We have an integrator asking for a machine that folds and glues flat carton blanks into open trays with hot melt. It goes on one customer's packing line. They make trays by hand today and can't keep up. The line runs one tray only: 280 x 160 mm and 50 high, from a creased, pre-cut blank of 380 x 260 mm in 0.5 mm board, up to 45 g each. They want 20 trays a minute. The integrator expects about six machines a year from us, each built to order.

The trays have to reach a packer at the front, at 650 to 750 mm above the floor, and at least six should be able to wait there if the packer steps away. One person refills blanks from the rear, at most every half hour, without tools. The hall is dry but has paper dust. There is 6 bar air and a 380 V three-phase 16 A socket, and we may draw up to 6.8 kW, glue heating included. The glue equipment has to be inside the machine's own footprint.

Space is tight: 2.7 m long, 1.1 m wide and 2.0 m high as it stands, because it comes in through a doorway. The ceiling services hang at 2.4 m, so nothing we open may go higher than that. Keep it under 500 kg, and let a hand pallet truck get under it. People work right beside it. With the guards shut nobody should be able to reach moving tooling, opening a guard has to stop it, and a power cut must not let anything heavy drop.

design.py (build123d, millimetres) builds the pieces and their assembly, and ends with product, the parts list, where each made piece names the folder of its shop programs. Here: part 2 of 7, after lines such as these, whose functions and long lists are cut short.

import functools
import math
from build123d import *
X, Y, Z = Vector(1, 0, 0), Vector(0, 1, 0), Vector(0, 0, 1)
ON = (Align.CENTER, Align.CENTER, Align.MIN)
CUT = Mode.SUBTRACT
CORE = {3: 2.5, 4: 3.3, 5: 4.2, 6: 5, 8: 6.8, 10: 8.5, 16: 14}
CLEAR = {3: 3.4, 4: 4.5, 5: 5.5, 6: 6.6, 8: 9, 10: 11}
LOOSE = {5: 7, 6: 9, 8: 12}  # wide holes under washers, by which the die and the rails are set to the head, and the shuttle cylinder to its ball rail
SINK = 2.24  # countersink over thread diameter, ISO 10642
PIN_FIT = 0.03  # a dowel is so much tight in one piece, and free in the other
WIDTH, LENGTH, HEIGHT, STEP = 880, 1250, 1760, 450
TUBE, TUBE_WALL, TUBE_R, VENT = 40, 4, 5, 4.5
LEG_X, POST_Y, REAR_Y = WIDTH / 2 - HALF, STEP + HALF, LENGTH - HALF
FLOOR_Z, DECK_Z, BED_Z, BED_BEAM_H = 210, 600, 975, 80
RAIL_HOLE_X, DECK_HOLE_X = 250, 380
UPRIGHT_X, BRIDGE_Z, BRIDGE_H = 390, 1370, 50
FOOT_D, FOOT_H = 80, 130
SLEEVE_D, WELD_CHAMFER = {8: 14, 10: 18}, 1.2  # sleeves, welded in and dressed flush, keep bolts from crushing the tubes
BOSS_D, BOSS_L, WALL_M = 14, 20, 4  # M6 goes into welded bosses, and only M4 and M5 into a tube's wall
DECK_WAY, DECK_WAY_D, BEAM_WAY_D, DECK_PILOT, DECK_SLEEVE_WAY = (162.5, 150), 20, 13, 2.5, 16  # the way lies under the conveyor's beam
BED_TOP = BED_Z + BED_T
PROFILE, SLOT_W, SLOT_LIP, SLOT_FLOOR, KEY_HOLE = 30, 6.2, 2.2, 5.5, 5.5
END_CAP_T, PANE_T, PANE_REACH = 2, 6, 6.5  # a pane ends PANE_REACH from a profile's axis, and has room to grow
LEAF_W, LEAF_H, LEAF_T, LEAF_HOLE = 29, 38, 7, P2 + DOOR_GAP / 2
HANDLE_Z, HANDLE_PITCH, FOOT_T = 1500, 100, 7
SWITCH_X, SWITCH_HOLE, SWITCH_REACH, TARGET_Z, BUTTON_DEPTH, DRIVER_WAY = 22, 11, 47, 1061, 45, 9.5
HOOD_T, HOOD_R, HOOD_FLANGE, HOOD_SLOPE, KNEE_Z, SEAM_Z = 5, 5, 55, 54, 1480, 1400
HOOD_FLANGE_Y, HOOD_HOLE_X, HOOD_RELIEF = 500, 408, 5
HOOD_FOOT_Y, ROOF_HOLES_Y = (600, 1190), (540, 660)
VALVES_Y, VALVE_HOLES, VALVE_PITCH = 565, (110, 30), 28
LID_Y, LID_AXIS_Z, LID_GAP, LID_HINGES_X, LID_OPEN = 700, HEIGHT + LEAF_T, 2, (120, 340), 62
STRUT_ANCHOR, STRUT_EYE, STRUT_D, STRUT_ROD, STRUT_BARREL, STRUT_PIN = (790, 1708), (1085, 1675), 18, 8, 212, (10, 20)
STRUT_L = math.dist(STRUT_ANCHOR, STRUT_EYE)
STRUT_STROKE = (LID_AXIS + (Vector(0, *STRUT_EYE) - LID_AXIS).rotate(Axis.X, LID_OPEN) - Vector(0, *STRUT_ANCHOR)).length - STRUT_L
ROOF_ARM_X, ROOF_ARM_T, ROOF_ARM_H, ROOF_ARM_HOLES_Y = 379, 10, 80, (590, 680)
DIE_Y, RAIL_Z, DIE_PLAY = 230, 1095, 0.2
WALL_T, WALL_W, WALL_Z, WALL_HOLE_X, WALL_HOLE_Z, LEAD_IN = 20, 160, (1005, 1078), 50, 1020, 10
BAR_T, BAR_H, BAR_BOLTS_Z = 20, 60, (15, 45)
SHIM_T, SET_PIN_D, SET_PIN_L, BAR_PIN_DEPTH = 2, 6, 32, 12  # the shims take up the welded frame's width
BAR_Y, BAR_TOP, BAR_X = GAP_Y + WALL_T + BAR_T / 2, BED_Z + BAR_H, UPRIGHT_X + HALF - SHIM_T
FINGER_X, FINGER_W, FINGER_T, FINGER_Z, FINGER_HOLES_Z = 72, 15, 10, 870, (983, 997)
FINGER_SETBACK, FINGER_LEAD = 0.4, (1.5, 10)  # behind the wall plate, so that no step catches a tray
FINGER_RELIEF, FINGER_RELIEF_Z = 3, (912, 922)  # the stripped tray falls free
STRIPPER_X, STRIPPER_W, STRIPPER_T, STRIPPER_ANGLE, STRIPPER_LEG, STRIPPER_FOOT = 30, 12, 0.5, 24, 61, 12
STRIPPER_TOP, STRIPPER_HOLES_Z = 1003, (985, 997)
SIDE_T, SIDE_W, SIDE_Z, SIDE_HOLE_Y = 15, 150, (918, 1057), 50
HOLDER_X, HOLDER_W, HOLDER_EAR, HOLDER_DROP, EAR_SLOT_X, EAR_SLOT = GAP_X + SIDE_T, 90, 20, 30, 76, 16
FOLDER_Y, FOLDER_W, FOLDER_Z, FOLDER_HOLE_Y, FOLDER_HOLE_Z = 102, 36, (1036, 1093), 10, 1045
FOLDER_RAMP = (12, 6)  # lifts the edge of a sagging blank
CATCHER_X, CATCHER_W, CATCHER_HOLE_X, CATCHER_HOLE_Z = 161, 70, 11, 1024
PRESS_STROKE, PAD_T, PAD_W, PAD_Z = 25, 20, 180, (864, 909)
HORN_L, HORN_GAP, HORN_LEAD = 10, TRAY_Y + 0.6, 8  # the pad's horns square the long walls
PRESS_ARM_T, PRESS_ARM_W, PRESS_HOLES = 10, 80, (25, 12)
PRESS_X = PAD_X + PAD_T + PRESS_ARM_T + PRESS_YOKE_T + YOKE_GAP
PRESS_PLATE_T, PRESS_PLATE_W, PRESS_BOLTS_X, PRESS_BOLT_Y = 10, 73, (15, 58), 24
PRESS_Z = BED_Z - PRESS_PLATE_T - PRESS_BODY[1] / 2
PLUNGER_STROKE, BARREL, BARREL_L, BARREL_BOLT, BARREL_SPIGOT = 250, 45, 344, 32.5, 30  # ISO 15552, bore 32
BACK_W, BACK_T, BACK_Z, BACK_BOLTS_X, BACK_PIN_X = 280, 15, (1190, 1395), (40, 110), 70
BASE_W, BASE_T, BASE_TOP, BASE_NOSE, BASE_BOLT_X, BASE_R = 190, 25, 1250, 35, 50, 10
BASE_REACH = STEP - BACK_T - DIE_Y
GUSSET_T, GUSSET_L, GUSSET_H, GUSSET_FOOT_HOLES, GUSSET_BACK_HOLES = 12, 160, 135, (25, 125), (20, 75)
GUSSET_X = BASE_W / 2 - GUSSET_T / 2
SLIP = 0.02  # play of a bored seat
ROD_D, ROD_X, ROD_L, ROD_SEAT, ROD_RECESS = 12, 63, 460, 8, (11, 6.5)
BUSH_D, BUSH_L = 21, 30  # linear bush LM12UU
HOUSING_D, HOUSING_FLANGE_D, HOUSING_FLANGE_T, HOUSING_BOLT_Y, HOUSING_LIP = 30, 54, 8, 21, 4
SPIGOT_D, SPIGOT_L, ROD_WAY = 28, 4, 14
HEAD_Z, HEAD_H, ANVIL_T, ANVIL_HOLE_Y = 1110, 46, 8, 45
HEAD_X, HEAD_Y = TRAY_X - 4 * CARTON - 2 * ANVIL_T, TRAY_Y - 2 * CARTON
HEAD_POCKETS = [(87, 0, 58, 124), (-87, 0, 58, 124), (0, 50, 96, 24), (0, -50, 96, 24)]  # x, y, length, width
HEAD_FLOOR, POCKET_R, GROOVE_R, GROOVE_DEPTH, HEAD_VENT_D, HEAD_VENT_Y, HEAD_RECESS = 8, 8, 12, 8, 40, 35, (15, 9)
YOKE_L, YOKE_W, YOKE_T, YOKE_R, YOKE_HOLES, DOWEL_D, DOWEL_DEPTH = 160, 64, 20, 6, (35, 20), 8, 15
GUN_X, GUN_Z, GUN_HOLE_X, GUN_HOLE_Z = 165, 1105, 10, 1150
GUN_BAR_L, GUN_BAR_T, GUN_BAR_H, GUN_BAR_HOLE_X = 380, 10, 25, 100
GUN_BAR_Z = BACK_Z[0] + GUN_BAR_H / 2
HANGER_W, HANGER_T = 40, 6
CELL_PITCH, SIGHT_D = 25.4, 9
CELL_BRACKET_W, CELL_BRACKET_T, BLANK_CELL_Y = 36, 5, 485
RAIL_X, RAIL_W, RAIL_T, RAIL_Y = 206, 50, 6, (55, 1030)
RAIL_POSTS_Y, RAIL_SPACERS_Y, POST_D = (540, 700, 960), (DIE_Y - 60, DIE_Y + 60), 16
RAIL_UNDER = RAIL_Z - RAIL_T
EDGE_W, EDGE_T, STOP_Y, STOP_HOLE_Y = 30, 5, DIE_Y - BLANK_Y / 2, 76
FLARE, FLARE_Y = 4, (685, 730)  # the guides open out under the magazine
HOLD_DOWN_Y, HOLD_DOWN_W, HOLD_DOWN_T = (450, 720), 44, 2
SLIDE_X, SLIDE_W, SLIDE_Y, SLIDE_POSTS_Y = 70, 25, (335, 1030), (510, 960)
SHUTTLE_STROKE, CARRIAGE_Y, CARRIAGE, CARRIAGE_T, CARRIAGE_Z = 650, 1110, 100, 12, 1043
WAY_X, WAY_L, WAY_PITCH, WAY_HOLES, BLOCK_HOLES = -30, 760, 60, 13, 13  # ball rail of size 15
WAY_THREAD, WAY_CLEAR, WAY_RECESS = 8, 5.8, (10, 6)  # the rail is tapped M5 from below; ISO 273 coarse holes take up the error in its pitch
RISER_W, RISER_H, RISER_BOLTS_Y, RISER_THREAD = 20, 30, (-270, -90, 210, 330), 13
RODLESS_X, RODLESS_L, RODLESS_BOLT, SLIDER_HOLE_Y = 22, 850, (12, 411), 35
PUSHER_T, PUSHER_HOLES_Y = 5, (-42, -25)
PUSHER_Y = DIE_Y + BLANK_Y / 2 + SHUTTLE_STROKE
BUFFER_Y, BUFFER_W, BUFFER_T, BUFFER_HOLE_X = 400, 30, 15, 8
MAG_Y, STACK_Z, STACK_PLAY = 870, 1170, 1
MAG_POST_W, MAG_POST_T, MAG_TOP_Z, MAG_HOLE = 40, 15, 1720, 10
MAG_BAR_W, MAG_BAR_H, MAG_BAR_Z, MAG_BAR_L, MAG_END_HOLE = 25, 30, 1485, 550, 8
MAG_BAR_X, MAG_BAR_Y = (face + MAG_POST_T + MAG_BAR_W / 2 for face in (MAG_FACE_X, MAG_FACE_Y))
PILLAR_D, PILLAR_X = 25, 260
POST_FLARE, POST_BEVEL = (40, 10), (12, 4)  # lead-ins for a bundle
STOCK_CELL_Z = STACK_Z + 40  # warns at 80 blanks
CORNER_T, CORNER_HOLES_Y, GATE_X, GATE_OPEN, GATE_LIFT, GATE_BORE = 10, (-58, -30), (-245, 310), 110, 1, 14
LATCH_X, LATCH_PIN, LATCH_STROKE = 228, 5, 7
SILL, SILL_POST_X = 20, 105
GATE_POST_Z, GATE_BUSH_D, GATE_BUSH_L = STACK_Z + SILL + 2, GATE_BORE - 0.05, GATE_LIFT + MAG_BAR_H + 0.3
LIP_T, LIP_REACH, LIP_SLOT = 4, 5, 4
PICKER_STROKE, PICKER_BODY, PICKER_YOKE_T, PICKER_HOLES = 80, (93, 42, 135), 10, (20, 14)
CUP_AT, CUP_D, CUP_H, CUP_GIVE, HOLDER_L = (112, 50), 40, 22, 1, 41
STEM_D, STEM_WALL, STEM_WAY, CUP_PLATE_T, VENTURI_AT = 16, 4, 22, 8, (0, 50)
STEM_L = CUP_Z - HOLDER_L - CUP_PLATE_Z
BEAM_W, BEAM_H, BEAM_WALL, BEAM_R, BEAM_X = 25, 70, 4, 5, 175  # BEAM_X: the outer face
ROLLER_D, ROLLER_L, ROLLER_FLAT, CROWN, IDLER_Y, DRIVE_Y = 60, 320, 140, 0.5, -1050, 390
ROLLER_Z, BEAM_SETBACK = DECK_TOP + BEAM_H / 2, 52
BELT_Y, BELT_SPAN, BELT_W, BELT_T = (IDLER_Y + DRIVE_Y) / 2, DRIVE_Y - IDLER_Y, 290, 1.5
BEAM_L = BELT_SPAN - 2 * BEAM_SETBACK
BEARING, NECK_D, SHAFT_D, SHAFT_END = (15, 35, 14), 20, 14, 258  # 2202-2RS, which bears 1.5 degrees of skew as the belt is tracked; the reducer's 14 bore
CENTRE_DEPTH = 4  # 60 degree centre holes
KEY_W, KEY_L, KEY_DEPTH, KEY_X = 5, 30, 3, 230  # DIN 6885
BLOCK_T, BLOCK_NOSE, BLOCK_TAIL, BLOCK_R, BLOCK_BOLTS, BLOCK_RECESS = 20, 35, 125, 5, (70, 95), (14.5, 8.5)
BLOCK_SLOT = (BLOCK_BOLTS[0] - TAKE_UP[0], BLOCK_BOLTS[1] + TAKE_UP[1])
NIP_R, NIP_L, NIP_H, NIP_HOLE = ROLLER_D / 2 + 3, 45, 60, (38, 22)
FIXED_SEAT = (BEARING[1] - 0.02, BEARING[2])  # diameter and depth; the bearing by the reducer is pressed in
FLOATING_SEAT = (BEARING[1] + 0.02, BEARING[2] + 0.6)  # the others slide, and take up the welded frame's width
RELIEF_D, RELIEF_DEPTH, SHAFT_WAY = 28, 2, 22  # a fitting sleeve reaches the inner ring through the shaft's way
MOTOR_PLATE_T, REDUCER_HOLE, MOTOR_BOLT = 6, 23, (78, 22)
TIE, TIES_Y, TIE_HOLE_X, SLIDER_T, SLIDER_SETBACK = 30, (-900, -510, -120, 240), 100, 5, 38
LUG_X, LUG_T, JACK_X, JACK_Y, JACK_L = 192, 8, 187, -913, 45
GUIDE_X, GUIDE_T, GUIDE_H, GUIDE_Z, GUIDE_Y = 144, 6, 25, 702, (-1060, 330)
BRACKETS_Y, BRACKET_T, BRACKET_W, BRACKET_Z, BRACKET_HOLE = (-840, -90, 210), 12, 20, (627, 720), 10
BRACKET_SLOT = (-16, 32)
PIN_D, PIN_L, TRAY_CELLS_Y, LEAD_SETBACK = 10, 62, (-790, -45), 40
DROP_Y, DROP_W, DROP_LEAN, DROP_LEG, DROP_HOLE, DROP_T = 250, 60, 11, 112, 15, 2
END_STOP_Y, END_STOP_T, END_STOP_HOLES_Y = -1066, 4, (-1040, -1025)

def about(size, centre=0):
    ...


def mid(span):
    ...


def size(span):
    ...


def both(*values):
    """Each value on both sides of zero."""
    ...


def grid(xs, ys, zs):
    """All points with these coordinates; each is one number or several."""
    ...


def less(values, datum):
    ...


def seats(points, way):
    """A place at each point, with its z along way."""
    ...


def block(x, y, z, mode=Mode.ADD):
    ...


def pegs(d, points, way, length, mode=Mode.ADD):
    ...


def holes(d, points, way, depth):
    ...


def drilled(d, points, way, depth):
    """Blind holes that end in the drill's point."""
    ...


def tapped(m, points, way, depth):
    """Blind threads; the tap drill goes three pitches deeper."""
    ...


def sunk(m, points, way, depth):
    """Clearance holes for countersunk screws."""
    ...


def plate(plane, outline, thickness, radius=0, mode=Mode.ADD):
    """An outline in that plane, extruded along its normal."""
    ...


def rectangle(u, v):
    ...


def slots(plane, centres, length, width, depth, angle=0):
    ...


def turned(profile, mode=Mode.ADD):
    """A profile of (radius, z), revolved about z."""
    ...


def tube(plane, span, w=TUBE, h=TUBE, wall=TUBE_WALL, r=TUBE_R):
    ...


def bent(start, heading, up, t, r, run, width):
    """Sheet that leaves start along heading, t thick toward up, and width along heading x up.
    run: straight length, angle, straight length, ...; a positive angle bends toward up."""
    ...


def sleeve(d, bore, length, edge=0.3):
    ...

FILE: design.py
def make_roof():
    """Carries the valves and the lid. Origin: under the valves' middle."""
    with BuildPart() as part:
        plate(Plane.XY, rectangle(about(WIDTH - 10), less((STEP + 1, LID_Y - LID_GAP), VALVES_Y)), HOOD_T, 3)
        holes(CLEAR[WALL_M], grid(both(RAIL_HOLE_X), POST_Y - VALVES_Y, 0), Z, HOOD_T)
        holes(CLEAR[5], grid(both(HOOD_HOLE_X), less(ROOF_HOLES_Y, VALVES_Y), 0) + grid(both(ROOF_ARM_X), less(ROOF_ARM_HOLES_Y, VALVES_Y), 0), Z, HOOD_T)
        holes(CLEAR[5], grid(both(VALVE_HOLES[0]), both(VALVE_HOLES[1]), 0), Z, HOOD_T)
        holes(5, grid(both(*LID_HINGES_X), LID_Y - LEAF_HOLE - VALVES_Y, 0), Z, HOOD_T)
    return part.part


# Die and presses


def make_die_bar():
    """Its -y face looks into the die."""
    inner, outer = -BAR_T / 2, BAR_T / 2
    with BuildPart() as part:
        block(about(2 * BAR_X), about(BAR_T), (0, BAR_H))
        for side in (1, -1):
            tapped(8, grid(side * BAR_X, 0, BAR_BOLTS_Z), X * -side, 18)
            drilled(SET_PIN_D + PIN_FIT, [(side * BAR_X, 0, mid(BAR_BOLTS_Z))], X * -side, BAR_PIN_DEPTH)
        holes(CLEAR[6], grid(both(WALL_HOLE_X), inner, WALL_HOLE_Z - BED_Z) + grid(both(FINGER_X), inner, less(FINGER_HOLES_Z, BED_Z)), Y, BAR_T)
        tapped(4, grid(both(STRIPPER_X), inner, less(STRIPPER_HOLES_Z, BED_Z)), Y, 10)
        tapped(4, grid(both(*less(both(CATCHER_HOLE_X), -CATCHER_X)), outer, CATCHER_HOLE_Z - BED_Z), -Y, 10)
        tapped(6, grid(both(HOLDER_X + EAR_SLOT_X), 0, BAR_H), -Z, 16)
        tapped(6, grid(both(*less(PRESS_BOLTS_X, -PRESS_X)), 0, 0), Z, 13)
    return part.part


def make_die_shim():
    """Cut from the sheet that fills the gap to the arm."""
    with BuildPart() as part:
        plate(Plane.YZ, rectangle(about(BAR_T), (0, BAR_H)), SHIM_T, 1)
        holes(CLEAR[8], grid(0, 0, (*BAR_BOLTS_Z, mid(BAR_BOLTS_Z))), X, SHIM_T)
    return part.part


def make_wall_plate():
    """Raises a long wall; its working face is y = 0."""
    with BuildPart() as part:
        block(about(WALL_W), (0, WALL_T), (0, size(WALL_Z)))
        fillet(part.edges().filter_by(Axis.X).group_by(Axis.Z)[-1].sort_by(Axis.Y)[0], LEAD_IN)
        tapped(6, grid(both(WALL_HOLE_X), WALL_T, WALL_HOLE_Z - WALL_Z[0]), -Y, 12)
    return part.part


def make_die_finger():
    """Holds a long wall on the way down to the presses."""
    top, neck, (low, high) = WALL_Z[0] - FINGER_Z, BED_Z - FINGER_Z, less(FINGER_RELIEF_Z, FINGER_Z)
    relieved = FINGER_SETBACK + FINGER_RELIEF
    face = [(FINGER_LEAD[0], top), (FINGER_SETBACK, top - FINGER_LEAD[1]), (FINGER_SETBACK, high), (relieved, low), (relieved, 0)]
    with BuildPart() as part:
        plate(Plane.YZ.offset(-FINGER_W / 2), face + [(relieved + FINGER_T, 0), (relieved + FINGER_T, neck - 20), (WALL_T, neck), (WALL_T, top)], FINGER_W)
        tapped(6, grid(0, WALL_T, less(FINGER_HOLES_Z, FINGER_Z)), -Y, 12)
    return part.part


def make_stripper():
    """A sprung pawl that the tray pushes aside; its flat foot then stands 4 over the rim, with its knee in a groove of the head."""
    run = (STRIPPER_TOP - BED_Z + 1, STRIPPER_ANGLE, STRIPPER_LEG, -90 - STRIPPER_ANGLE, STRIPPER_FOOT)
    with BuildPart() as part:
        bent((STRIPPER_W / 2, 0, 0), -Z, -Y, STRIPPER_T, 2, run, STRIPPER_W)
        holes(CLEAR[4], grid(0, 0, less(STRIPPER_HOLES_Z, STRIPPER_TOP)), -Y, STRIPPER_T)
    return part.part


def make_side_holder():
    """Lies across the die bars, and is set to the head in its slots, whose screws stand clear of the blank rail."""
    with BuildPart() as part:
        block((0, HOLDER_W), about(2 * BAR_Y + BAR_T), (0, HOLDER_EAR))
        block((0, HOLDER_W), about(2 * BAR_Y - BAR_T - 1), (-HOLDER_DROP, 0))
        slots(Plane.XY, [(EAR_SLOT_X, y) for y in both(BAR_Y)], EAR_SLOT, CLEAR[6], HOLDER_EAR)
        tapped(6, grid(0, both(SIDE_HOLE_Y), 0), X, 17)
        tapped(5, grid(0, both(*less(both(FOLDER_HOLE_Y), -FOLDER_Y)), FOLDER_HOLE_Z - BAR_TOP), X, 12)
        tapped(6, grid(RAIL_X - HOLDER_X, less(RAIL_SPACERS_Y, DIE_Y), HOLDER_EAR), -Z, 17)
    return part.part


def die_cheek(outline, m, points):
    """A plate with a rounded mouth; its working face is x = 0."""
    (left, right), top = (outline[0][0], outline[1][0]), max(z for _, z in outline)
    with BuildPart() as part:
        block((0, SIDE_T), (left, right), (0, top))
        fillet(part.edges().filter_by(Axis.Y).group_by(Axis.Z)[-1].sort_by(Axis.X)[0], LEAD_IN)
        plate(Plane.YZ, outline, SIDE_T, mode=Mode.INTERSECT)
        sunk(m, points, X, SIDE_T)
    return part.part


def make_side_plate():
    return die_cheek(rectangle(about(SIDE_W), (0, size(SIDE_Z))), 6, grid(0, both(SIDE_HOLE_Y), BAR_TOP - SIDE_Z[0]))


def folder_outline():
    """Ramped at both ends, as it serves at all four corners."""
    w, top, (run, fall) = FOLDER_W / 2, size(FOLDER_Z), FOLDER_RAMP
    return [(-w, 0), (w, 0), (w, top - fall), (w - run, top), (run - w, top), (-w, top - fall)]


def make_corner_folder():
    return die_cheek(folder_outline(), 5, grid(0, both(FOLDER_HOLE_Y), FOLDER_HOLE_Z - FOLDER_Z[0]))


def make_glue_catcher():
    """Origin: between its screws, on the die bar."""
    with BuildPart() as part:
        bent((-CATCHER_W / 2, 0, 8), -Z, Y, 1, 1, (28, 90, 56, 90, 10), CATCHER_W)
        holes(CLEAR[4], grid(both(CATCHER_HOLE_X), 0, 0), Y, 1)
    return part.part


def make_press_plate():
    """Hangs a press cylinder under the die bars."""
    with BuildPart() as part:
        plate(Plane.XY, rectangle((0, PRESS_PLATE_W), about(2 * BAR_Y + BAR_T)), PRESS_PLATE_T, 3)
        holes(CLEAR[6], grid(PRESS_BOLTS_X, both(BAR_Y, PRESS_BOLT_Y), 0), Z, PRESS_PLATE_T)
    return part.part


def make_press_arm():
    """Origin: on the cylinder's axis, in the face toward the die."""
    with BuildPart() as part:
        plate(Plane.YZ, rectangle(about(PRESS_ARM_W), (PAD_Z[0] - PRESS_Z, 22)), PRESS_ARM_T, 3)
        sunk(6, grid(0, both(PRESS_HOLES[0]), both(PRESS_HOLES[1])), X, PRESS_ARM_T)
        holes(CLEAR[6], grid(0, both(PRESS_HOLES[0]), mid(PAD_Z) - PRESS_Z), X, PRESS_ARM_T)
    return part.part


def make_press_pad():
    """Its face x = 0 presses the laps."""
    gap, flare = HORN_GAP / 2, HORN_LEAD * math.tan(math.radians(30))
    half = [(0, gap), (HORN_LEAD - HORN_L, gap), (-HORN_L, gap + flare), (-HORN_L, PAD_W / 2), (PAD_T, PAD_W / 2)]
    with BuildPart() as part:
        plate(Plane.XY.offset(-size(PAD_Z) / 2), half + [(x, -y) for x, y in reversed(half)], size(PAD_Z))
        tapped(6, grid(PAD_T, both(PRESS_HOLES[0]), 0), -X, 12)
    return part.part


# Plunger and glue guns


def make_back_plate():
    """Origin: level with the base plate's top, in the face on the bridge."""
    with BuildPart() as part:
        plate(Plane.XZ, rectangle(about(BACK_W), less(BACK_Z, BASE_TOP)), BACK_T, 3)
        holes(10, grid(both(*BACK_BOLTS_X), 0, BRIDGE_Z - BASE_TOP), -Y, BACK_T)
        holes(SET_PIN_D - PIN_FIT, grid(both(BACK_PIN_X), 0, BRIDGE_Z - BASE_TOP), -Y, BACK_T)
        holes(CLEAR[8], grid(both(BASE_BOLT_X), 0, -BASE_T / 2), -Y, BACK_T)
        holes(CLEAR[6], grid(both(GUSSET_X), 0, GUSSET_BACK_HOLES), -Y, BACK_T)
        holes(6, grid(both(GUN_BAR_HOLE_X), 0, GUN_BAR_Z - BASE_TOP), -Y, BACK_T)
    return part.part


def make_base_plate():
    """Origin: on the cylinder's axis, in the top face."""
    with BuildPart() as part:
        block(about(BASE_W), (-BASE_NOSE, BASE_REACH), (-BASE_T, 0))
        fillet(part.edges().filter_by(Axis.Z).group_by(Axis.Y)[0], BASE_R)
        holes(BARREL_SPIGOT, [(0, 0, 0)], -Z, BASE_T)  # ISO 15552, bore 32
        holes(CLEAR[6], grid(both(BARREL_BOLT / 2), both(BARREL_BOLT / 2), 0), -Z, BASE_T)
        holes(SPIGOT_D, grid(both(ROD_X), 0, 0), -Z, SPIGOT_L)
        holes(ROD_WAY, grid(both(ROD_X), 0, 0), -Z, BASE_T)
        tapped(5, grid(both(ROD_X), both(HOUSING_BOLT_Y), 0), -Z, 14)
        holes(CLEAR[6], grid(both(GUSSET_X), [BASE_REACH - y for y in GUSSET_FOOT_HOLES], 0), -Z, BASE_T)
        tapped(8, grid(both(BASE_BOLT_X), BASE_REACH, -BASE_T / 2), -Y, 18)
    return part.part


def make_gusset():
    with BuildPart() as part:
        plate(Plane.YZ.offset(-GUSSET_T / 2), [(0, 0), (0, GUSSET_H), (-25, GUSSET_H), (-GUSSET_L, 15), (-GUSSET_L, 0)], GUSSET_T)
        tapped(6, grid(0, 0, GUSSET_BACK_HOLES), -Y, 12)
        tapped(6, grid(0, [-y for y in GUSSET_FOOT_HOLES], 0), Z, 12)
    return part.part


def housing_profile():
    """From the top of the bush housing down to its spigot, as (radius, z)."""
    top, r, spigot = 2 * BUSH_L - SPIGOT_L + HOUSING_LIP, HOUSING_D / 2, SPIGOT_D / 2 - 0.02
    flange_r = HOUSING_FLANGE_D / 2
    return [(r - 1, top), (r, top - 1), (r, HOUSING_FLANGE_T), (flange_r - 0.5, HOUSING_FLANGE_T), (flange_r, HOUSING_FLANGE_T - 0.5),
            (flange_r, 0), (spigot, 0), (spigot, 0.7 - SPIGOT_L), (spigot - 0.5, 0.2 - SPIGOT_L)]


def make_bush_housing():
    """Its two bushes are shut in between the lip and the base plate."""
    outside = housing_profile()
    top, foot, bore = outside[0][1], outside[-1][1], (BUSH_D + SLIP) / 2
    with BuildPart() as part:
        turned(outside + [(bore + 0.5, foot), (bore, foot + 0.5), (bore, top - HOUSING_LIP), (ROD_WAY / 2, top - HOUSING_LIP), (ROD_WAY / 2, top)])
        holes(CLEAR[5], grid(0, both(HOUSING_BOLT_Y), 0), Z, HOUSING_FLANGE_T)
    return part.part


def make_yoke():
    with BuildPart() as part:
        plate(Plane.XY, rectangle(about(YOKE_L), about(YOKE_W)), YOKE_T, YOKE_R)
        holes(10, [(0, 0, 0)], Z, YOKE_T)  # M10 x 1.25 for the piston rod
        holes(ROD_D + SLIP, grid(both(ROD_X), 0, YOKE_T), -Z, ROD_SEAT)
        holes(CLEAR[6], grid(both(ROD_X), 0, 0), Z, YOKE_T)
        holes(ROD_RECESS[0], grid(both(ROD_X), 0, 0), Z, ROD_RECESS[1])
        holes(8, grid(both(YOKE_HOLES[0]), both(YOKE_HOLES[1]), 0), Z, YOKE_T)
        holes(DOWEL_D + PIN_FIT, grid(both(YOKE_HOLES[0]), 0, 0), Z, YOKE_T)
    return part.part


def make_plunger_head():
    with BuildPart() as part:
        block(about(HEAD_X), about(HEAD_Y), (0, HEAD_H))
        holes(2 * GROOVE_R, grid(both(STRIPPER_X), both(HEAD_Y / 2 + GROOVE_R - GROOVE_DEPTH), 0), Z, HEAD_H)
        for x, y, length, width in HEAD_POCKETS:
            plate(Plane.XY.offset(HEAD_FLOOR), rectangle(about(length, x), about(width, y)), HEAD_H, POCKET_R, CUT)
        holes(HEAD_VENT_D, grid(both(HEAD_POCKETS[0][0]), both(HEAD_VENT_Y), 0), Z, HEAD_FLOOR)  # vents, so that the rising head doesn't suck the tray up
        holes(CLEAR[8], grid(both(YOKE_HOLES[0]), both(YOKE_HOLES[1]), 0), Z, HEAD_H)
        holes(HEAD_RECESS[0], grid(both(YOKE_HOLES[0]), both(YOKE_HOLES[1]), 0), Z, HEAD_RECESS[1])
        drilled(DOWEL_D - PIN_FIT, grid(both(YOKE_HOLES[0]), 0, HEAD_H), -Z, DOWEL_DEPTH)
        for side in (1, -1):
            holes(5, grid(side * HEAD_X / 2, both(ANVIL_HOLE_Y), HEAD_H / 2), X * -side, 20)
    return part.part


def make_anvil():
    """An end face of the head, which hot glue doesn't stick to."""
    with BuildPart() as part:
        block((0, ANVIL_T), about(HEAD_Y), about(HEAD_H))
        sunk(5, grid(ANVIL_T, both(ANVIL_HOLE_Y), 0), -X, ANVIL_T)
    return part.part


def make_gun_bar():
    with BuildPart() as part:
        block(about(GUN_BAR_L), (0, GUN_BAR_T), about(GUN_BAR_H))
        holes(CLEAR[6], grid(both(GUN_BAR_HOLE_X), 0, 0), Y, GUN_BAR_T)
        holes(5, grid(both(*less(both(GUN_HOLE_X), -GUN_X)), 0, 0), Y, GUN_BAR_T)
        tapped(4, grid(both(CELL_PITCH / 2), GUN_BAR_T / 2, -GUN_BAR_H / 2), Z, 9)
    return part.part


def make_cell_bracket():
    """Holds a photocell that looks down on the blank, ahead of the nozzles. Origin: under the gun bar's front face."""
    y = BLANK_CELL_Y - STEP
    with BuildPart() as part:
        plate(Plane.XY.offset(-CELL_BRACKET_T), rectangle(about(CELL_BRACKET_W), (-3, y + 12)), CELL_BRACKET_T, 3)
        holes(CLEAR[4], grid(both(CELL_PITCH / 2), GUN_BAR_T / 2, 0), -Z, CELL_BRACKET_T)
        holes(3, grid(both(CELL_PITCH / 2), y, 0), -Z, CELL_BRACKET_T)
        holes(SIGHT_D, [(0, y, 0)], -Z, CELL_BRACKET_T)
    return part.part


def make_gun_hanger():
    drop = GUN_HOLE_Z - GUN_BAR_Z
    with BuildPart() as part:
        plate(Plane.XZ, rectangle(about(HANGER_W), (drop - 20, GUN_BAR_H / 2)), HANGER_T, 3)
        holes(CLEAR[5], grid(both(GUN_HOLE_X), 0, (0, drop)), -Y, HANGER_T)
    return part.part


# Blank rails


def rail_holes(span, ys, z):
    return grid(0, less(ys, mid(span)), z)


def make_blank_rail():
    """Origin: on the line of its screws; the blank lies on its -x edge."""
    with BuildPart() as part:
        block((EDGE_W / 2 - RAIL_W, EDGE_W / 2), about(size(RAIL_Y)), about(RAIL_T))
        holes(LOOSE[6], rail_holes(RAIL_Y, RAIL_SPACERS_Y + RAIL_POSTS_Y, -RAIL_T / 2), Z, RAIL_T)
        holes(5, rail_holes(RAIL_Y, [STOP_HOLE_Y], -RAIL_T / 2), Z, RAIL_T)
    return part.part


def make_edge_guide():
    """Its -x edge guides the blank."""
    front, narrow, wide, rear = less((STOP_Y + 10, *FLARE_Y, RAIL_Y[1]), mid(RAIL_Y))
    half = EDGE_W / 2
    with BuildPart() as part:
        plate(Plane.XY.offset(-EDGE_T / 2), [(-half, front), (half, front), (half, rear), (FLARE - half, rear), (FLARE - half, wide), (-half, narrow)], EDGE_T)
        holes(LOOSE[6], rail_holes(RAIL_Y, RAIL_SPACERS_Y + RAIL_POSTS_Y, -EDGE_T / 2), Z, EDGE_T)
    return part.part


def make_hold_down():
    """Keeps a curled blank flat on its way to the guns."""
    (front, rear), outer = about(size(HOLD_DOWN_Y)), EDGE_W / 2
    inner = outer - HOLD_DOWN_W
    with BuildPart() as part:
        plate(Plane.XY.offset(-HOLD_DOWN_T / 2), [(inner, front), (outer, front), (outer, rear), (-outer, rear), (inner, rear - 40)], HOLD_DOWN_T, 2)
        holes(LOOSE[6], rail_holes(HOLD_DOWN_Y, RAIL_POSTS_Y[:2], -HOLD_DOWN_T / 2), Z, HOLD_DOWN_T)
    return part.part


def make_blank_stop():
    with BuildPart() as part:
        plate(Plane.XY.offset(-EDGE_T / 2), rectangle((EDGE_W / 2 - RAIL_W, EDGE_W / 2), (-18, STOP_Y - STOP_HOLE_Y)), EDGE_T, 2)
        slots(Plane.XY.offset(-EDGE_T / 2), [(0, 0)], 20, CLEAR[5], EDGE_T, 90)
    return part.part


def make_slide_bar():
    with BuildPart() as part:
        block(about(SLIDE_W), about(size(SLIDE_Y)), (-RAIL_T, 0))
        sunk(6, rail_holes(SLIDE_Y, SLIDE_POSTS_Y, 0), -Z, RAIL_T)
    return part.part


def pillar(d, length, m, depth):
    with BuildPart() as part:
        Cylinder(d / 2, length, align=ON)
        tapped(m, [(0, 0, 0)], Z, depth)
        tapped(m, [(0, 0, length)], -Z, depth)
    return part.part


def make_rail_post():
    return pillar(POST_D, RAIL_UNDER - BED_TOP, 6, 17)


def make_rail_spacer():
    return sleeve(POST_D, CLEAR[6], RAIL_UNDER - BAR_TOP - HOLDER_EAR)


# Shuttle


def way_holes(z):
    return grid(0, [(k - (WAY_HOLES - 1) / 2) * WAY_PITCH for k in range(WAY_HOLES)], z)


def make_riser():
    with BuildPart() as part:
        block(about(RISER_W), about(WAY_L + 10), (0, RISER_H))
        holes(WAY_CLEAR, way_holes(0), Z, RISER_H)
        holes(WAY_RECESS[0], way_holes(0), Z, WAY_RECESS[1])
        tapped(6, grid(0, RISER_BOLTS_Y, 0), Z, RISER_THREAD)
    return part.part


def make_carriage():
    with BuildPart() as part:
        block(about(CARRIAGE), about(CARRIAGE), (0, CARRIAGE_T))
        holes(CLEAR[4], grid(less(both(BLOCK_HOLES), -WAY_X), both(BLOCK_HOLES), 0), Z, CARRIAGE_T)
        holes(CLEAR[5], grid(RODLESS_X, both(SLIDER_HOLE_Y), 0), Z, CARRIAGE_T)
        for side in (1, -1):
            tapped(5, grid(side * CARRIAGE / 2, PUSHER_HOLES_Y, CARRIAGE_T / 2), X * -side, 13)
    return part.part


def make_pusher():
    """Its face y = 0 pushes the blank, and the hook keeps the edge from riding up."""
    level, root = RAIL_Z - CARRIAGE_Z, CARRIAGE_Y - PUSHER_Y
    outline = [(0, level - 8), (root - 52, 0), (root - 16, 0), (root - 16, CARRIAGE_T), (14, level + 11), (-4, level + 11), (-4, level + 7), (0, level + 5)]
    with BuildPart() as part:
        plate(Plane.YZ.offset(-PUSHER_T / 2), outline, PUSHER_T)
        holes(CLEAR[5], grid(-PUSHER_T / 2, less(PUSHER_HOLES_Y, -root), CARRIAGE_T / 2), X, PUSHER_T)
    return part.part


def make_buffer_block():
    level = CARRIAGE_Z + CARRIAGE_T / 2 - BED_TOP
    with BuildPart() as part:
        block(about(BUFFER_W), about(BUFFER_T), (0, level + 13))
        holes(10, [(0, -BUFFER_T / 2, level)], Y, BUFFER_T)  # M10 x 1 for the shock absorber
        tapped(5, grid(both(BUFFER_HOLE_X), 0, 0), Z, 12)
    return part.part


# Magazine and picker


def make_pillar():
    return pillar(PILLAR_D, MAG_BAR_Z - MAG_BAR_H / 2 - BED_TOP, 8, 18)


def make_gate_pillar():
    return pillar(PILLAR_D, MAG_BAR_Z - MAG_BAR_H / 2 - CORNER_T - BED_TOP, 8, 18)


def make_corner_plate():
    """Joins a side bar to a rear pillar, and takes the gate's pivot or its latch. Origin: on the pillar's axis."""
    bar = MAG_BAR_X - PILLAR_X
    left, front = bar - MAG_BAR_W / 2, CORNER_HOLES_Y[0] - 12
    with BuildPart() as part:
        plate(Plane.XY.offset(-CORNER_T / 2), [(left, front), (left + MAG_BAR_W, front), (16, -16), (16, 16), (left, 16)], CORNER_T, 4)
        holes(CLEAR[8], [(0, 0, -CORNER_T / 2)], Z, CORNER_T)
        holes(CLEAR[6], grid(bar, CORNER_HOLES_Y, -CORNER_T / 2), Z, CORNER_T)
        holes(LATCH_PIN + 0.1, [(LATCH_X - PILLAR_X, 0, -CORNER_T / 2)], Z, CORNER_T)
    return part.part


def make_magazine_cross_bar():
    """Its -y face looks at the stack."""
    face = -MAG_BAR_W / 2
    with BuildPart() as part:
        block(about(MAG_BAR_L), about(MAG_BAR_W), about(MAG_BAR_H))
        holes(CLEAR[8], grid(both(PILLAR_X), 0, -MAG_BAR_H / 2), Z, MAG_BAR_H)
        holes(CLEAR[6], grid([0, *both(MAG_BAR_X)], face, both(MAG_END_HOLE)), Y, MAG_BAR_W)
    return part.part


def make_magazine_gate():
    """Swings the rear post aside, so that a bundle goes in level; its tail then meets the side bar."""
    with BuildPart() as part:
        block(GATE_X, about(MAG_BAR_W), about(MAG_BAR_H))
        holes(GATE_BORE, [(PILLAR_X, 0, -MAG_BAR_H / 2)], Z, MAG_BAR_H)
        holes(10, [(-LATCH_X, 0, -MAG_BAR_H / 2)], Z, MAG_BAR_H)  # M10 x 1 for the latch
        holes(CLEAR[6], grid(0, -MAG_BAR_W / 2, both(MAG_END_HOLE)), Y, MAG_BAR_W)
    return part.part


def make_gate_bush():
    return sleeve(GATE_BUSH_D, CLEAR[8], GATE_BUSH_L)


def make_magazine_side_bar():
    end = MAG_BAR_Y - MAG_BAR_W / 2
    with BuildPart() as part:
        block(about(MAG_BAR_W), about(2 * end), about(MAG_BAR_H))
        holes(CLEAR[6], grid(-MAG_BAR_W / 2, 0, both(MAG_END_HOLE)), X, MAG_BAR_W)
        tapped(6, grid(0, -end, both(MAG_END_HOLE)), Y, 17)
        tapped(6, grid(0, less(CORNER_HOLES_Y, -MAG_BAR_Y), -MAG_BAR_H / 2), Z, 13)
    return part.part


def post_section():
    w, (run, fall) = MAG_POST_W / 2, POST_BEVEL
    return [(run - w, 0), (w - run, 0), (w, fall), (w, MAG_POST_T), (-w, MAG_POST_T), (-w, fall)]


def guide_post(foot, bar_z):
    """Its face y = 0 guides the stack, and leads a bundle in from above and from the sides. Used inside BuildPart."""
    top, (run, fall) = MAG_TOP_Z - foot, POST_FLARE
    plate(Plane.XY, post_section(), top)
    plate(Plane.YZ.offset(-MAG_POST_W / 2), [(0, top - run), (fall, top), (0, top)], MAG_POST_W, mode=CUT)
    holes(6, grid(0, 0, about(2 * MAG_END_HOLE, bar_z - foot)), Y, MAG_POST_T)


def make_magazine_post():
    cell = STOCK_CELL_Z - STACK_Z
    with BuildPart() as part:
        guide_post(STACK_Z, MAG_BAR_Z)
        tapped(5, grid(both(MAG_HOLE), MAG_POST_T / 2, 0), Z, 12)
        holes(SIGHT_D, [(0, 0, cell)], Y, MAG_POST_T)
        tapped(3, grid(0, MAG_POST_T, about(CELL_PITCH, cell)), -Y, 7)
    return part.part


def make_gate_post():
    with BuildPart() as part:
        guide_post(GATE_POST_Z, MAG_BAR_Z + GATE_LIFT)
    return part.part


def make_magazine_sill():
    """Carries the rear lip, and keeps the last blanks in while the gate is open. Its face y = 0 guides them."""
    with BuildPart() as part:
        block(about(2 * SILL_POST_X + SILL), (0, SILL), (0, SILL))
        sunk(6, grid(both(SILL_POST_X), SILL / 2, SILL), -Z, SILL)
        tapped(5, grid(both(MAG_HOLE), MAG_POST_T / 2, 0), Z, 12)
    return part.part


def make_sill_post():
    return pillar(POST_D, STACK_Z - BED_TOP, 6, 17)


def make_stack_lip():
    """The stack rests on its tapered nose, and the cups pull the lowest blank past it; its slots set the bite to the board, from 2 to 6."""
    w, back = MAG_POST_W / 2, MAG_POST_T + 4
    with BuildPart() as part:
        plate(Plane.XY.offset(-LIP_T), [(-w, back), (-w, 0), (-w / 3, -LIP_REACH), (w / 3, -LIP_REACH), (w, 0), (w, back)], LIP_T, 2)
        slots(Plane.XY.offset(-LIP_T), [(x, MAG_POST_T / 2) for x in both(MAG_HOLE)], CLEAR[5] + LIP_SLOT, CLEAR[5], LIP_T, 90)
    return part.part


def make_cup_plate():
    x, y = CUP_AT[0] + 16, CUP_AT[1] + 16
    with BuildPart() as part:
        plate(Plane.XY.offset(-CUP_PLATE_T), rectangle(about(2 * x), about(2 * y)), CUP_PLATE_T, 10)
        for side in (1, -1):
            plate(Plane.XY.offset(-CUP_PLATE_T), rectangle(about(72, side * 74), about(60)), CUP_PLATE_T, 10, CUT)
        holes(CLEAR[10], grid(both(CUP_AT[0]), both(CUP_AT[1]), 0), -Z, CUP_PLATE_T)
        holes(CLEAR[6], grid(both(PICKER_HOLES[1]), both(PICKER_HOLES[0]), 0), -Z, CUP_PLATE_T)
        holes(4, grid(both(15), VENTURI_AT[1], 0), -Z, CUP_PLATE_T)
    return part.part

def make_cup_stem():
    """Carries a cup, and leads the vacuum to it."""
    with BuildPart() as part:
        Cylinder(STEM_D / 2, STEM_L, align=ON)
        holes(STEM_D - 2 * STEM_WALL, [(0, 0, 0)], Z, STEM_L)
        for z, way in ((0, Z), (STEM_L, -Z)):
            tapped(10, [(0, 0, z)], way, 15)
    return part.part


# Conveyor


def make_conveyor_beam():
    """Its +x face is the outer one."""
    with BuildPart() as part:
        tube(Plane.XZ, about(BEAM_L), BEAM_W, BEAM_H, BEAM_WALL, BEAM_R)
        holes(SLEEVE_D[8], grid(-BEAM_W / 2, both(*[BELT_SPAN / 2 - y for y in BLOCK_BOLTS]), 0), X, BEAM_W)
        holes(WALL_M, grid(BEAM_W / 2, less(BRACKETS_Y, BELT_Y), both(BRACKET_HOLE)), -X, BEAM_WALL)
        holes(BEAM_WAY_D, grid(0, less(TRAY_CELLS_Y, BELT_Y - LEAD_SETBACK), BEAM_H / 2), -Z, BEAM_WALL)
        holes(BEAM_WAY_D, [(0, DECK_WAY[1] - BELT_Y, -BEAM_H / 2)], Z, BEAM_WALL)
    return part.part


def make_conveyor_tie():
    with BuildPart() as part:
        tube(Plane.YZ, about(2 * (BEAM_X - BEAM_W)), TIE, TIE)
        holes(WALL_M, grid(both(TIE_HOLE_X), 0, TIE / 2), -Z, TUBE_WALL)
    return part.part


def make_foot_lug():
    hole = LUG_X - BEAM_X
    with BuildPart() as part:
        plate(Plane.XY, [(0, -20), (hole + 5, -20), (hole + 15, -10), (hole + 15, 10), (hole + 5, 20), (0, 20)], LUG_T)
        holes(CLEAR[8], [(hole, 0, 0)], Z, LUG_T)
    return part.part


def make_jack_lug():
    with BuildPart() as part:
        block((0, 22), about(LUG_T), about(30))
        holes(6, [(JACK_X - BEAM_X, -LUG_T / 2, 0)], Y, LUG_T)
    return part.part


def make_slider_bed():
    with BuildPart() as part:
        plate(Plane.XY.offset(-SLIDER_T), rectangle(about(2 * (BEAM_X - BEAM_W) - 12), about(BELT_SPAN - 2 * SLIDER_SETBACK)), SLIDER_T, 3)
        sunk(WALL_M, grid(both(TIE_HOLE_X), less(TIES_Y, BELT_Y), 0), -Z, SLIDER_T)
    return part.part


def roller_end(driven):
    """From the middle of a roller out to one end, as (radius, z)."""
    r, seat, end = ROLLER_D / 2, BEARING[0] / 2 + 0.005, BEAM_X + BEARING[2]
    half = [(r, ROLLER_FLAT / 2), (r - CROWN, ROLLER_L / 2 - 1), (r - CROWN - 1, ROLLER_L / 2), (NECK_D / 2, ROLLER_L / 2), (NECK_D / 2, BEAM_X), (seat, BEAM_X)]
    shaft = SHAFT_D / 2 - 0.005
    return half + ([(seat, end), (shaft, end + 2), (shaft, SHAFT_END - 0.5), (shaft - 0.5, SHAFT_END)] if driven else [(seat, end - 0.5), (seat - 0.5, end)])


def roller(driven):
    outline = [(r, -z) for r, z in reversed(roller_end(False))] + roller_end(driven)
    near, far, mouth = outline[0][1], outline[-1][1], CENTRE_DEPTH * math.tan(math.radians(30))
    with BuildPart() as part:
        turned([(0, near + CENTRE_DEPTH), (mouth, near), *outline, (mouth, far), (0, far - CENTRE_DEPTH)])
        if driven:
            slots(Plane.YZ.offset(SHAFT_D / 2 - KEY_DEPTH), [(0, KEY_X)], KEY_L, KEY_W, KEY_W, 90)
    return part.part


def make_idler_roller():
    return roller(False)


def make_drive_roller():
    return roller(True)


def end_block(driven):
    """Origin: on the roller's axis, in the face on the beam; the tail points along +y."""
    slot, (recess, recess_depth) = [(mid(BLOCK_SLOT), 0)], BLOCK_RECESS
    seat, seat_depth = FIXED_SEAT if driven else FLOATING_SEAT
    with BuildPart() as part:
        plate(Plane.YZ, rectangle((-BLOCK_NOSE, BLOCK_TAIL), about(BEAM_H - 1)), BLOCK_T, BLOCK_R)
        holes(seat, [(0, 0, 0)], X, seat_depth)
        holes(RELIEF_D, [(0, 0, 0)], X, seat_depth + RELIEF_DEPTH)
        with Locations(*seats([(0, 0, 0)], X)):
            Cone(seat / 2 + 0.5, seat / 2, 0.5, align=ON, mode=CUT)
        slots(Plane.YZ, slot, CLEAR[8] + size(BLOCK_SLOT), CLEAR[8], BLOCK_T)
        slots(Plane.YZ.offset(BLOCK_T - recess_depth), slot, recess + size(BLOCK_SLOT), recess, recess_depth)
        tapped(4, grid(0, NIP_HOLE[0], both(NIP_HOLE[1])), X, 12)
        if driven:
            holes(SHAFT_WAY, [(0, 0, 0)], X, BLOCK_T)
            tapped(6, grid(BLOCK_T, MOTOR_BOLT[0], both(MOTOR_BOLT[1])), -X, 12)
    return part.part


def make_end_block():
    return end_block(False)


def make_drive_block():
    return end_block(True)


def make_nip_guard():
    """Fills the wedge beside a roller's bare end, and moves with its block. Origin: as the block's."""
    with BuildPart() as part:
        block((-BEAM_W, 0), (NIP_R - 13, NIP_L), about(NIP_H))
        holes(2 * NIP_R, [(0, 0, 0)], -X, BEAM_W)
        holes(CLEAR[4], grid(0, NIP_HOLE[0], both(NIP_HOLE[1])), -X, BEAM_W)
    return part.part


def make_torque_plate():
    """Holds the reducer against turning."""
    with BuildPart() as part:
        plate(Plane.YZ, rectangle((-BLOCK_NOSE, MOTOR_BOLT[0] + 12), about(BEAM_H - 2)), MOTOR_PLATE_T, BLOCK_R)
        holes(RELIEF_D, [(0, 0, 0)], X, MOTOR_PLATE_T)
        sunk(6, grid(0, both(REDUCER_HOLE), both(REDUCER_HOLE)), X, MOTOR_PLATE_T)
        holes(CLEAR[6], grid(0, MOTOR_BOLT[0], both(MOTOR_BOLT[1])), X, MOTOR_PLATE_T)
    return part.part


def make_tray_guide():
    """Its face x = 0 guides the trays."""
    def line(ys):
        return grid(0, less(ys, mid(GUIDE_Y)), 0)

    with BuildPart() as part:
        block((0, GUIDE_T), about(size(GUIDE_Y)), about(GUIDE_H))
        sunk(4, line(BRACKETS_Y), X, GUIDE_T)
        holes(4, line(END_STOP_HOLES_Y), X, GUIDE_T)
        holes(CLEAR[4], line(about(2 * DROP_HOLE, DROP_Y)), X, GUIDE_T)
        holes(3, line([y + d for y in TRAY_CELLS_Y for d in both(CELL_PITCH / 2)]), X, GUIDE_T)
        holes(SIGHT_D, line(TRAY_CELLS_Y), X, GUIDE_T)
    return part.part


def make_guide_bracket():
    """Origin: level with the beam's middle, in the face on the beam."""
    pin, top = GUIDE_Z - ROLLER_Z, BRACKET_Z[1] - ROLLER_Z
    with BuildPart() as part:
        block((0, BRACKET_T), about(BRACKET_W), less(BRACKET_Z, ROLLER_Z))
        slots(Plane.YZ, [(0, mid(BRACKET_SLOT))], size(BRACKET_SLOT), CLEAR[WALL_M], BRACKET_T, 90)
        holes(PIN_D + 0.2, [(0, 0, pin + 0.1)], X, BRACKET_T)
        holes(5, [(BRACKET_T / 2, 0, top)], -Z, top - pin)
    return part.part


def make_guide_pin():
    with BuildPart() as part:
        Cylinder(PIN_D / 2, PIN_L, align=ON)
        tapped(4, [(0, 0, 0)], Z, 10)
    return part.part


def make_drop_guide():
    """Leads a falling tray in between the guides. It laps their inner faces, on flush studs, so that there is no ledge."""
    with BuildPart() as part:
        bent((0, -DROP_W / 2, -GUIDE_H / 2), Z, X, DROP_T, DROP_T, (GUIDE_H + 10, DROP_LEAN, DROP_LEG), DROP_W)
        holes(4, grid(0, both(DROP_HOLE), 0), X, DROP_T)
    return part.part


def make_end_stop():
    """The first tray waits against its face y = 0."""
    x, t, ear = GUIDE_X + GUIDE_T, END_STOP_T, END_STOP_HOLES_Y[1] + 10 - END_STOP_Y
    with BuildPart() as part:
        bent((-x - t, ear, -GUIDE_H / 2), -Y, X, t, t, (ear - t, 90, 2 * (x - t), 90, ear - t), GUIDE_H)
        holes(CLEAR[4], grid(-x - t, less(END_STOP_HOLES_Y, END_STOP_Y), 0), X, 2 * (x + t))
    return part.part


# Standard parts

SOCKET = {3: 2.5, 4: 3, 5: 4, 6: 5, 8: 6, 10: 8}
CAP_HEAD = {3: 5.5, 4: 7, 5: 8.5, 6: 10, 8: 13, 10: 16}
BUTTON_HEAD = {4: (7.6, 2.2), 5: (9.5, 2.75), 6: (10.5, 3.3)}
FLATS = {4: 7, 5: 8, 6: 10, 8: 13, 10: 16, 16: 24}
WASHER_T = {5: 1, 6: 1.6}
HEAVY_WASHER = {5: (5.3, 15, 2), 6: (6.4, 17, 3), 8: (8.4, 21, 4)}  # DIN 7349
NUT_H = {4: 3.2, 5: 4.7, 6: 5.2, 8: 6.8, 10: 5, 16: 8}
LOCK_NUT_H = {5: 6.2, 8: 9.2}


def hexagon(flats, span, mode=Mode.ADD):
    corner = flats / math.sqrt(3)
    plate(Plane.XY.offset(span[0]), [(corner * math.cos(k * math.pi / 3), corner * math.sin(k * math.pi / 3)) for k in range(6)], size(span), mode=mode)


@functools.cache
def make_standard(name):
    """A screw, nut, washer or pin by its designation."""
    norm, sizes = name.split()
    d, length = (*map(float, sizes.lstrip("M").split("x")), 0)[:2]
    r = d / 2
    shank = [(0, -length), (r - 0.1 * d, -length), (r, 0.1 * d - length)]
    with BuildPart() as part:
        if norm == "ISO4762":
            head = CAP_HEAD[d] / 2
            turned(shank + [(r, 0), (head, 0), (head, 0.9 * d), (head - 0.1 * d, d), (0, d)])
            hexagon(SOCKET[d], (0.45 * d, d), CUT)
        elif norm == "ISO7380":
            head, high = BUTTON_HEAD[d][0] / 2, BUTTON_HEAD[d][1]
            turned(shank + [(r, 0), (head, 0), (head, 0.15 * high), (0.9 * head, 0.4 * high), (0.5 * head, high), (0, high)])
            hexagon(SOCKET[d - 1], (0.3 * high, high), CUT)
        elif norm == "ISO10642":
            turned(shank + [(r, r - SINK * r), (SINK * r, 0), (0, 0)])
            hexagon(SOCKET[d - 1], (-0.45 * d, 0), CUT)
        elif norm == "ISO4017":
            turned(shank + [(r, 0), (0, 0)])
            hexagon(FLATS[d], (0, 4))
        elif norm == "ISO4026":
            turned(shank + [(r, 0), (0, 0)])
            hexagon(r, (-3, 0), CUT)
        elif norm == "STUD":
            turned([(0, 0), (r, 0), (r, length - 0.5), (r - 0.5, length), (0, length)])
        elif norm == "TAPPING":
            turned([(0, -length), (0.35, -length), (r, 2.8 - length), (r, 0), (3.3, 0), (3.3, 1.7), (2.2, 2.9), (0, 2.9)])
        elif norm in ("ISO4032", "ISO4035"):
            hexagon(FLATS[d], (0, NUT_H[d]))
            holes(d, [(0, 0, 0)], Z, NUT_H[d])
        elif norm == "ISO7040":
            hexagon(FLATS[d], (0, NUT_H[d]))
            Cylinder(0.47 * FLATS[d], LOCK_NUT_H[d], align=ON)
            holes(d, [(0, 0, 0)], Z, LOCK_NUT_H[d])
        elif norm == "ISO7089":
            turned(rectangle((r + 0.2, d), (0, WASHER_T[d])))
        elif norm == "ISO2338":
            turned([(0, 0), (r - 0.8, 0), (r, 0.8), (r, length - 0.8), (r - 0.8, length), (0, length)])
    return part.part


def ring(inner, outer, width):
    with BuildPart() as part:
        turned(rectangle((inner / 2, outer / 2), (0, width)))
    return part.part


def make_shuttle_cylinder_washer():
    return ring(*HEAVY_WASHER[5])


def make_rail_washer():
    return ring(*HEAVY_WASHER[6])


def make_die_bar_washer():
    return ring(*HEAVY_WASHER[8])


def make_gate_washer():
    return ring(*HEAVY_WASHER[8])


def make_strut_washer():
    return ring(*HEAVY_WASHER[8])


def make_thrust_washer():
    return ring(GATE_BORE + 0.2, 26, GATE_LIFT)


def make_set_pin():
    """Its hole is drilled and reamed in line once the die is set to the head; it is drawn out by its thread."""
    r = SET_PIN_D / 2
    with BuildPart() as part:
        turned([(0, -SET_PIN_L), (r - 0.6, -SET_PIN_L), (r, 2 - SET_PIN_L), (r, 0), (0, 0)])
        holes(4, [(0, 0, 0)], -Z, 8)
    return part.part


def make_strut_screw():
    """Origin: under the head."""
    r, length = STRUT_PIN[0] / 2 - 0.02, STRUT_PIN[1]
    with BuildPart() as part:
        turned([(0, -length - 13), (4, -length - 13), (4, -length), (r, -length), (r, 0), (8, 0), (8, 6.3), (7.3, 7), (0, 7)])
        hexagon(5, (3, 7), CUT)
    return part.part


def strut_eye(z):
    """Used inside BuildPart."""
    width = STRUT_PIN[1] - 0.4
    pegs(STRUT_D, [(-width / 2, 0, z)], X, width)
    holes(STRUT_PIN[0] + 0.1, [(-width / 2, 0, z)], X, width)


def make_strut_barrel():
    """Origin: on the eye at the roof arm; it reaches along +z."""
    with BuildPart() as part:
        turned([(0, 0), (5, 0), (5, 20), (STRUT_D / 2, 23), (STRUT_D / 2, STRUT_BARREL - 1), (STRUT_D / 2 - 1, STRUT_BARREL), (0, STRUT_BARREL)])
        holes(STRUT_D - 3, [(0, 0, 28)], Z, STRUT_BARREL - 43)
        holes(STRUT_ROD + 0.1, [(0, 0, STRUT_BARREL)], -Z, 15)
        strut_eye(0)
    return part.part


def make_strut_rod():
    """Origin: as the barrel's. Its piston meets the barrel's end with the lid open."""
    piston = STRUT_BARREL - 15 - STRUT_STROKE
    with BuildPart() as part:
        pegs(STRUT_ROD, [(0, 0, piston)], Z, STRUT_L - piston)
        pegs(STRUT_D - 3.1, [(0, 0, piston)], -Z, 10)
        strut_eye(STRUT_L)
    return part.part


def make_gate_latch():
    """Origin: under its hexagon."""
    with BuildPart() as part:
        pegs(10, [(0, 0, 0)], -Z, MAG_BAR_H - 1)
        hexagon(12, (0, 6))
        holes(LATCH_PIN + 0.1, [(0, 0, 6)], -Z, MAG_BAR_H + 5)
        holes(7.2, [(0, 0, -22)], Z, LATCH_STROKE + 4)
    return part.part


def make_latch_pin():
    """Its spring holds it down in the corner plate."""
    r, tip = LATCH_PIN / 2, -MAG_BAR_H - LATCH_STROKE
    with BuildPart() as part:
        turned([(0, tip), (r - 0.5, tip), (r, tip + 1), (r, -22), (3.5, -22), (3.5, -18), (r, -18), (r, 6), (6, 6), (6, 16), (10.5, 19), (10.5, 23), (8, 25), (0, 25)])
    return part.part


def make_inner_ring():
    return ring(BEARING[0], 21.4, BEARING[2])


def make_outer_ring():
    return ring(21.8, BEARING[1], BEARING[2])


def make_linear_bush():
    return ring(ROD_D + 0.04, BUSH_D, BUSH_L)


def make_guide_rod():
    with BuildPart() as part:
        Cylinder(ROD_D / 2, ROD_L, align=ON)
        chamfer(part.edges().filter_by(GeomType.CIRCLE), 0.3)
        tapped(6, [(0, 0, 0)], Z, 17)
    return part.part


def make_key():
    with BuildPart() as part:
        with BuildSketch():
            SlotOverall(KEY_L, KEY_W)
        extrude(amount=KEY_W)
    return part.part


def make_foot():
    with BuildPart() as part:
        turned([(0, 0), (FOOT_D / 2, 0), (FOOT_D / 2, 5), (FOOT_D / 2 - 8, 10), (14, 16), (8, 18), (8, FOOT_H), (0, FOOT_H)])
        hexagon(19, (16, 26))
    return part.part


def make_slot_nut():
    """Origin: on the profile's face; the slot runs along x."""
    half = [(2.9, -0.5), (2.9, -SLOT_LIP), (6.5, -SLOT_LIP), (6.5, -5.5), (4.5, -7.5)]
    with BuildPart() as part:
        plate(Plane.YZ.offset(-7), half + [(-y, z) for y, z in reversed(half)], 14)
        holes(5, [(0, 0, 0)], -Z, 8)
    return part.part


def make_end_cap():
    with BuildPart() as part:
        plate(Plane.XY, rectangle(about(PROFILE), about(PROFILE)), END_CAP_T, 2)
        pegs(CORE[6] + 0.04, [(0, 0, 0)], -Z, 7)
    return part.part


def leaf(fixed):
    """A leaf of a hinge about z, screwed to y = LEAF_T."""
    side, knuckle = 1 if fixed else -1, 9
    middle, ends = [(0, 0, -knuckle)], [(0, 0, -LEAF_H / 2), (0, 0, knuckle + 0.1)]
    with BuildPart() as part:
        block((0, side * LEAF_W), (0, LEAF_T), about(LEAF_H))
        if fixed:
            holes(12.2, [(0, 0, -knuckle - 0.1)], Z, 2 * knuckle + 0.2)
            pegs(12, ends, Z, LEAF_H / 2 - knuckle - 0.1)
            pegs(5, [(0, 0, -LEAF_H / 2)], Z, LEAF_H)
        else:
            holes(12.2, [(0, 0, -LEAF_H / 2), (0, 0, knuckle)], Z, LEAF_H / 2 - knuckle)
            pegs(12, middle, Z, 2 * knuckle)
            holes(5.1, middle, Z, 2 * knuckle)
        sunk(5, [(side * LEAF_HOLE, 0, 0)], Y, LEAF_T)
    return part.part


def make_hinge_post_leaf():
    return leaf(True)


def make_hinge_door_leaf():
    return leaf(False)


def make_hinge_roof_leaf():
    return leaf(True)


def make_hinge_lid_leaf():
    return leaf(False)


def make_handle():
    """Stands on z = 0, along x."""
    with BuildPart() as part:
        block(about(HANDLE_PITCH + 22), about(20), (0, 42))
        fillet(part.edges().filter_by(Axis.Y).group_by(Axis.Z)[-1], 12)
        plate(Plane.XZ.offset(-10), rectangle(about(HANDLE_PITCH - 16), (-10, 30)), 20, 8, CUT)
        holes(CLEAR[5], grid(both(HANDLE_PITCH / 2), 0, 0), Z, FOOT_T)
        holes(10, grid(both(HANDLE_PITCH / 2), 0, FOOT_T), Z, 40)
    return part.part


def switch_case(x, width, screws):
    """Stands on z = 0, with its length along x."""
    with BuildPart() as part:
        plate(Plane.XY, rectangle(x, about(width)), 13, 2)
        holes(CLEAR[5], screws, Z, FOOT_T)
        holes(10, [(u, v, FOOT_T) for u, v, _ in screws], Z, 6)
    return part.part


def make_guard_switch():
    return switch_case((-10, SWITCH_REACH), 36, grid(0, both(SWITCH_HOLE), 0))


def make_switch_target():
    return switch_case(about(36), 24, grid(both(SWITCH_HOLE), 0, 0))


def make_thumb_screw():
    with BuildPart() as part:
        turned([(0, -8), (2, -8), (2, 0), (4, 0), (4, 6), (8, 6), (8, 9.5), (0, 9.5)])
    return part.part
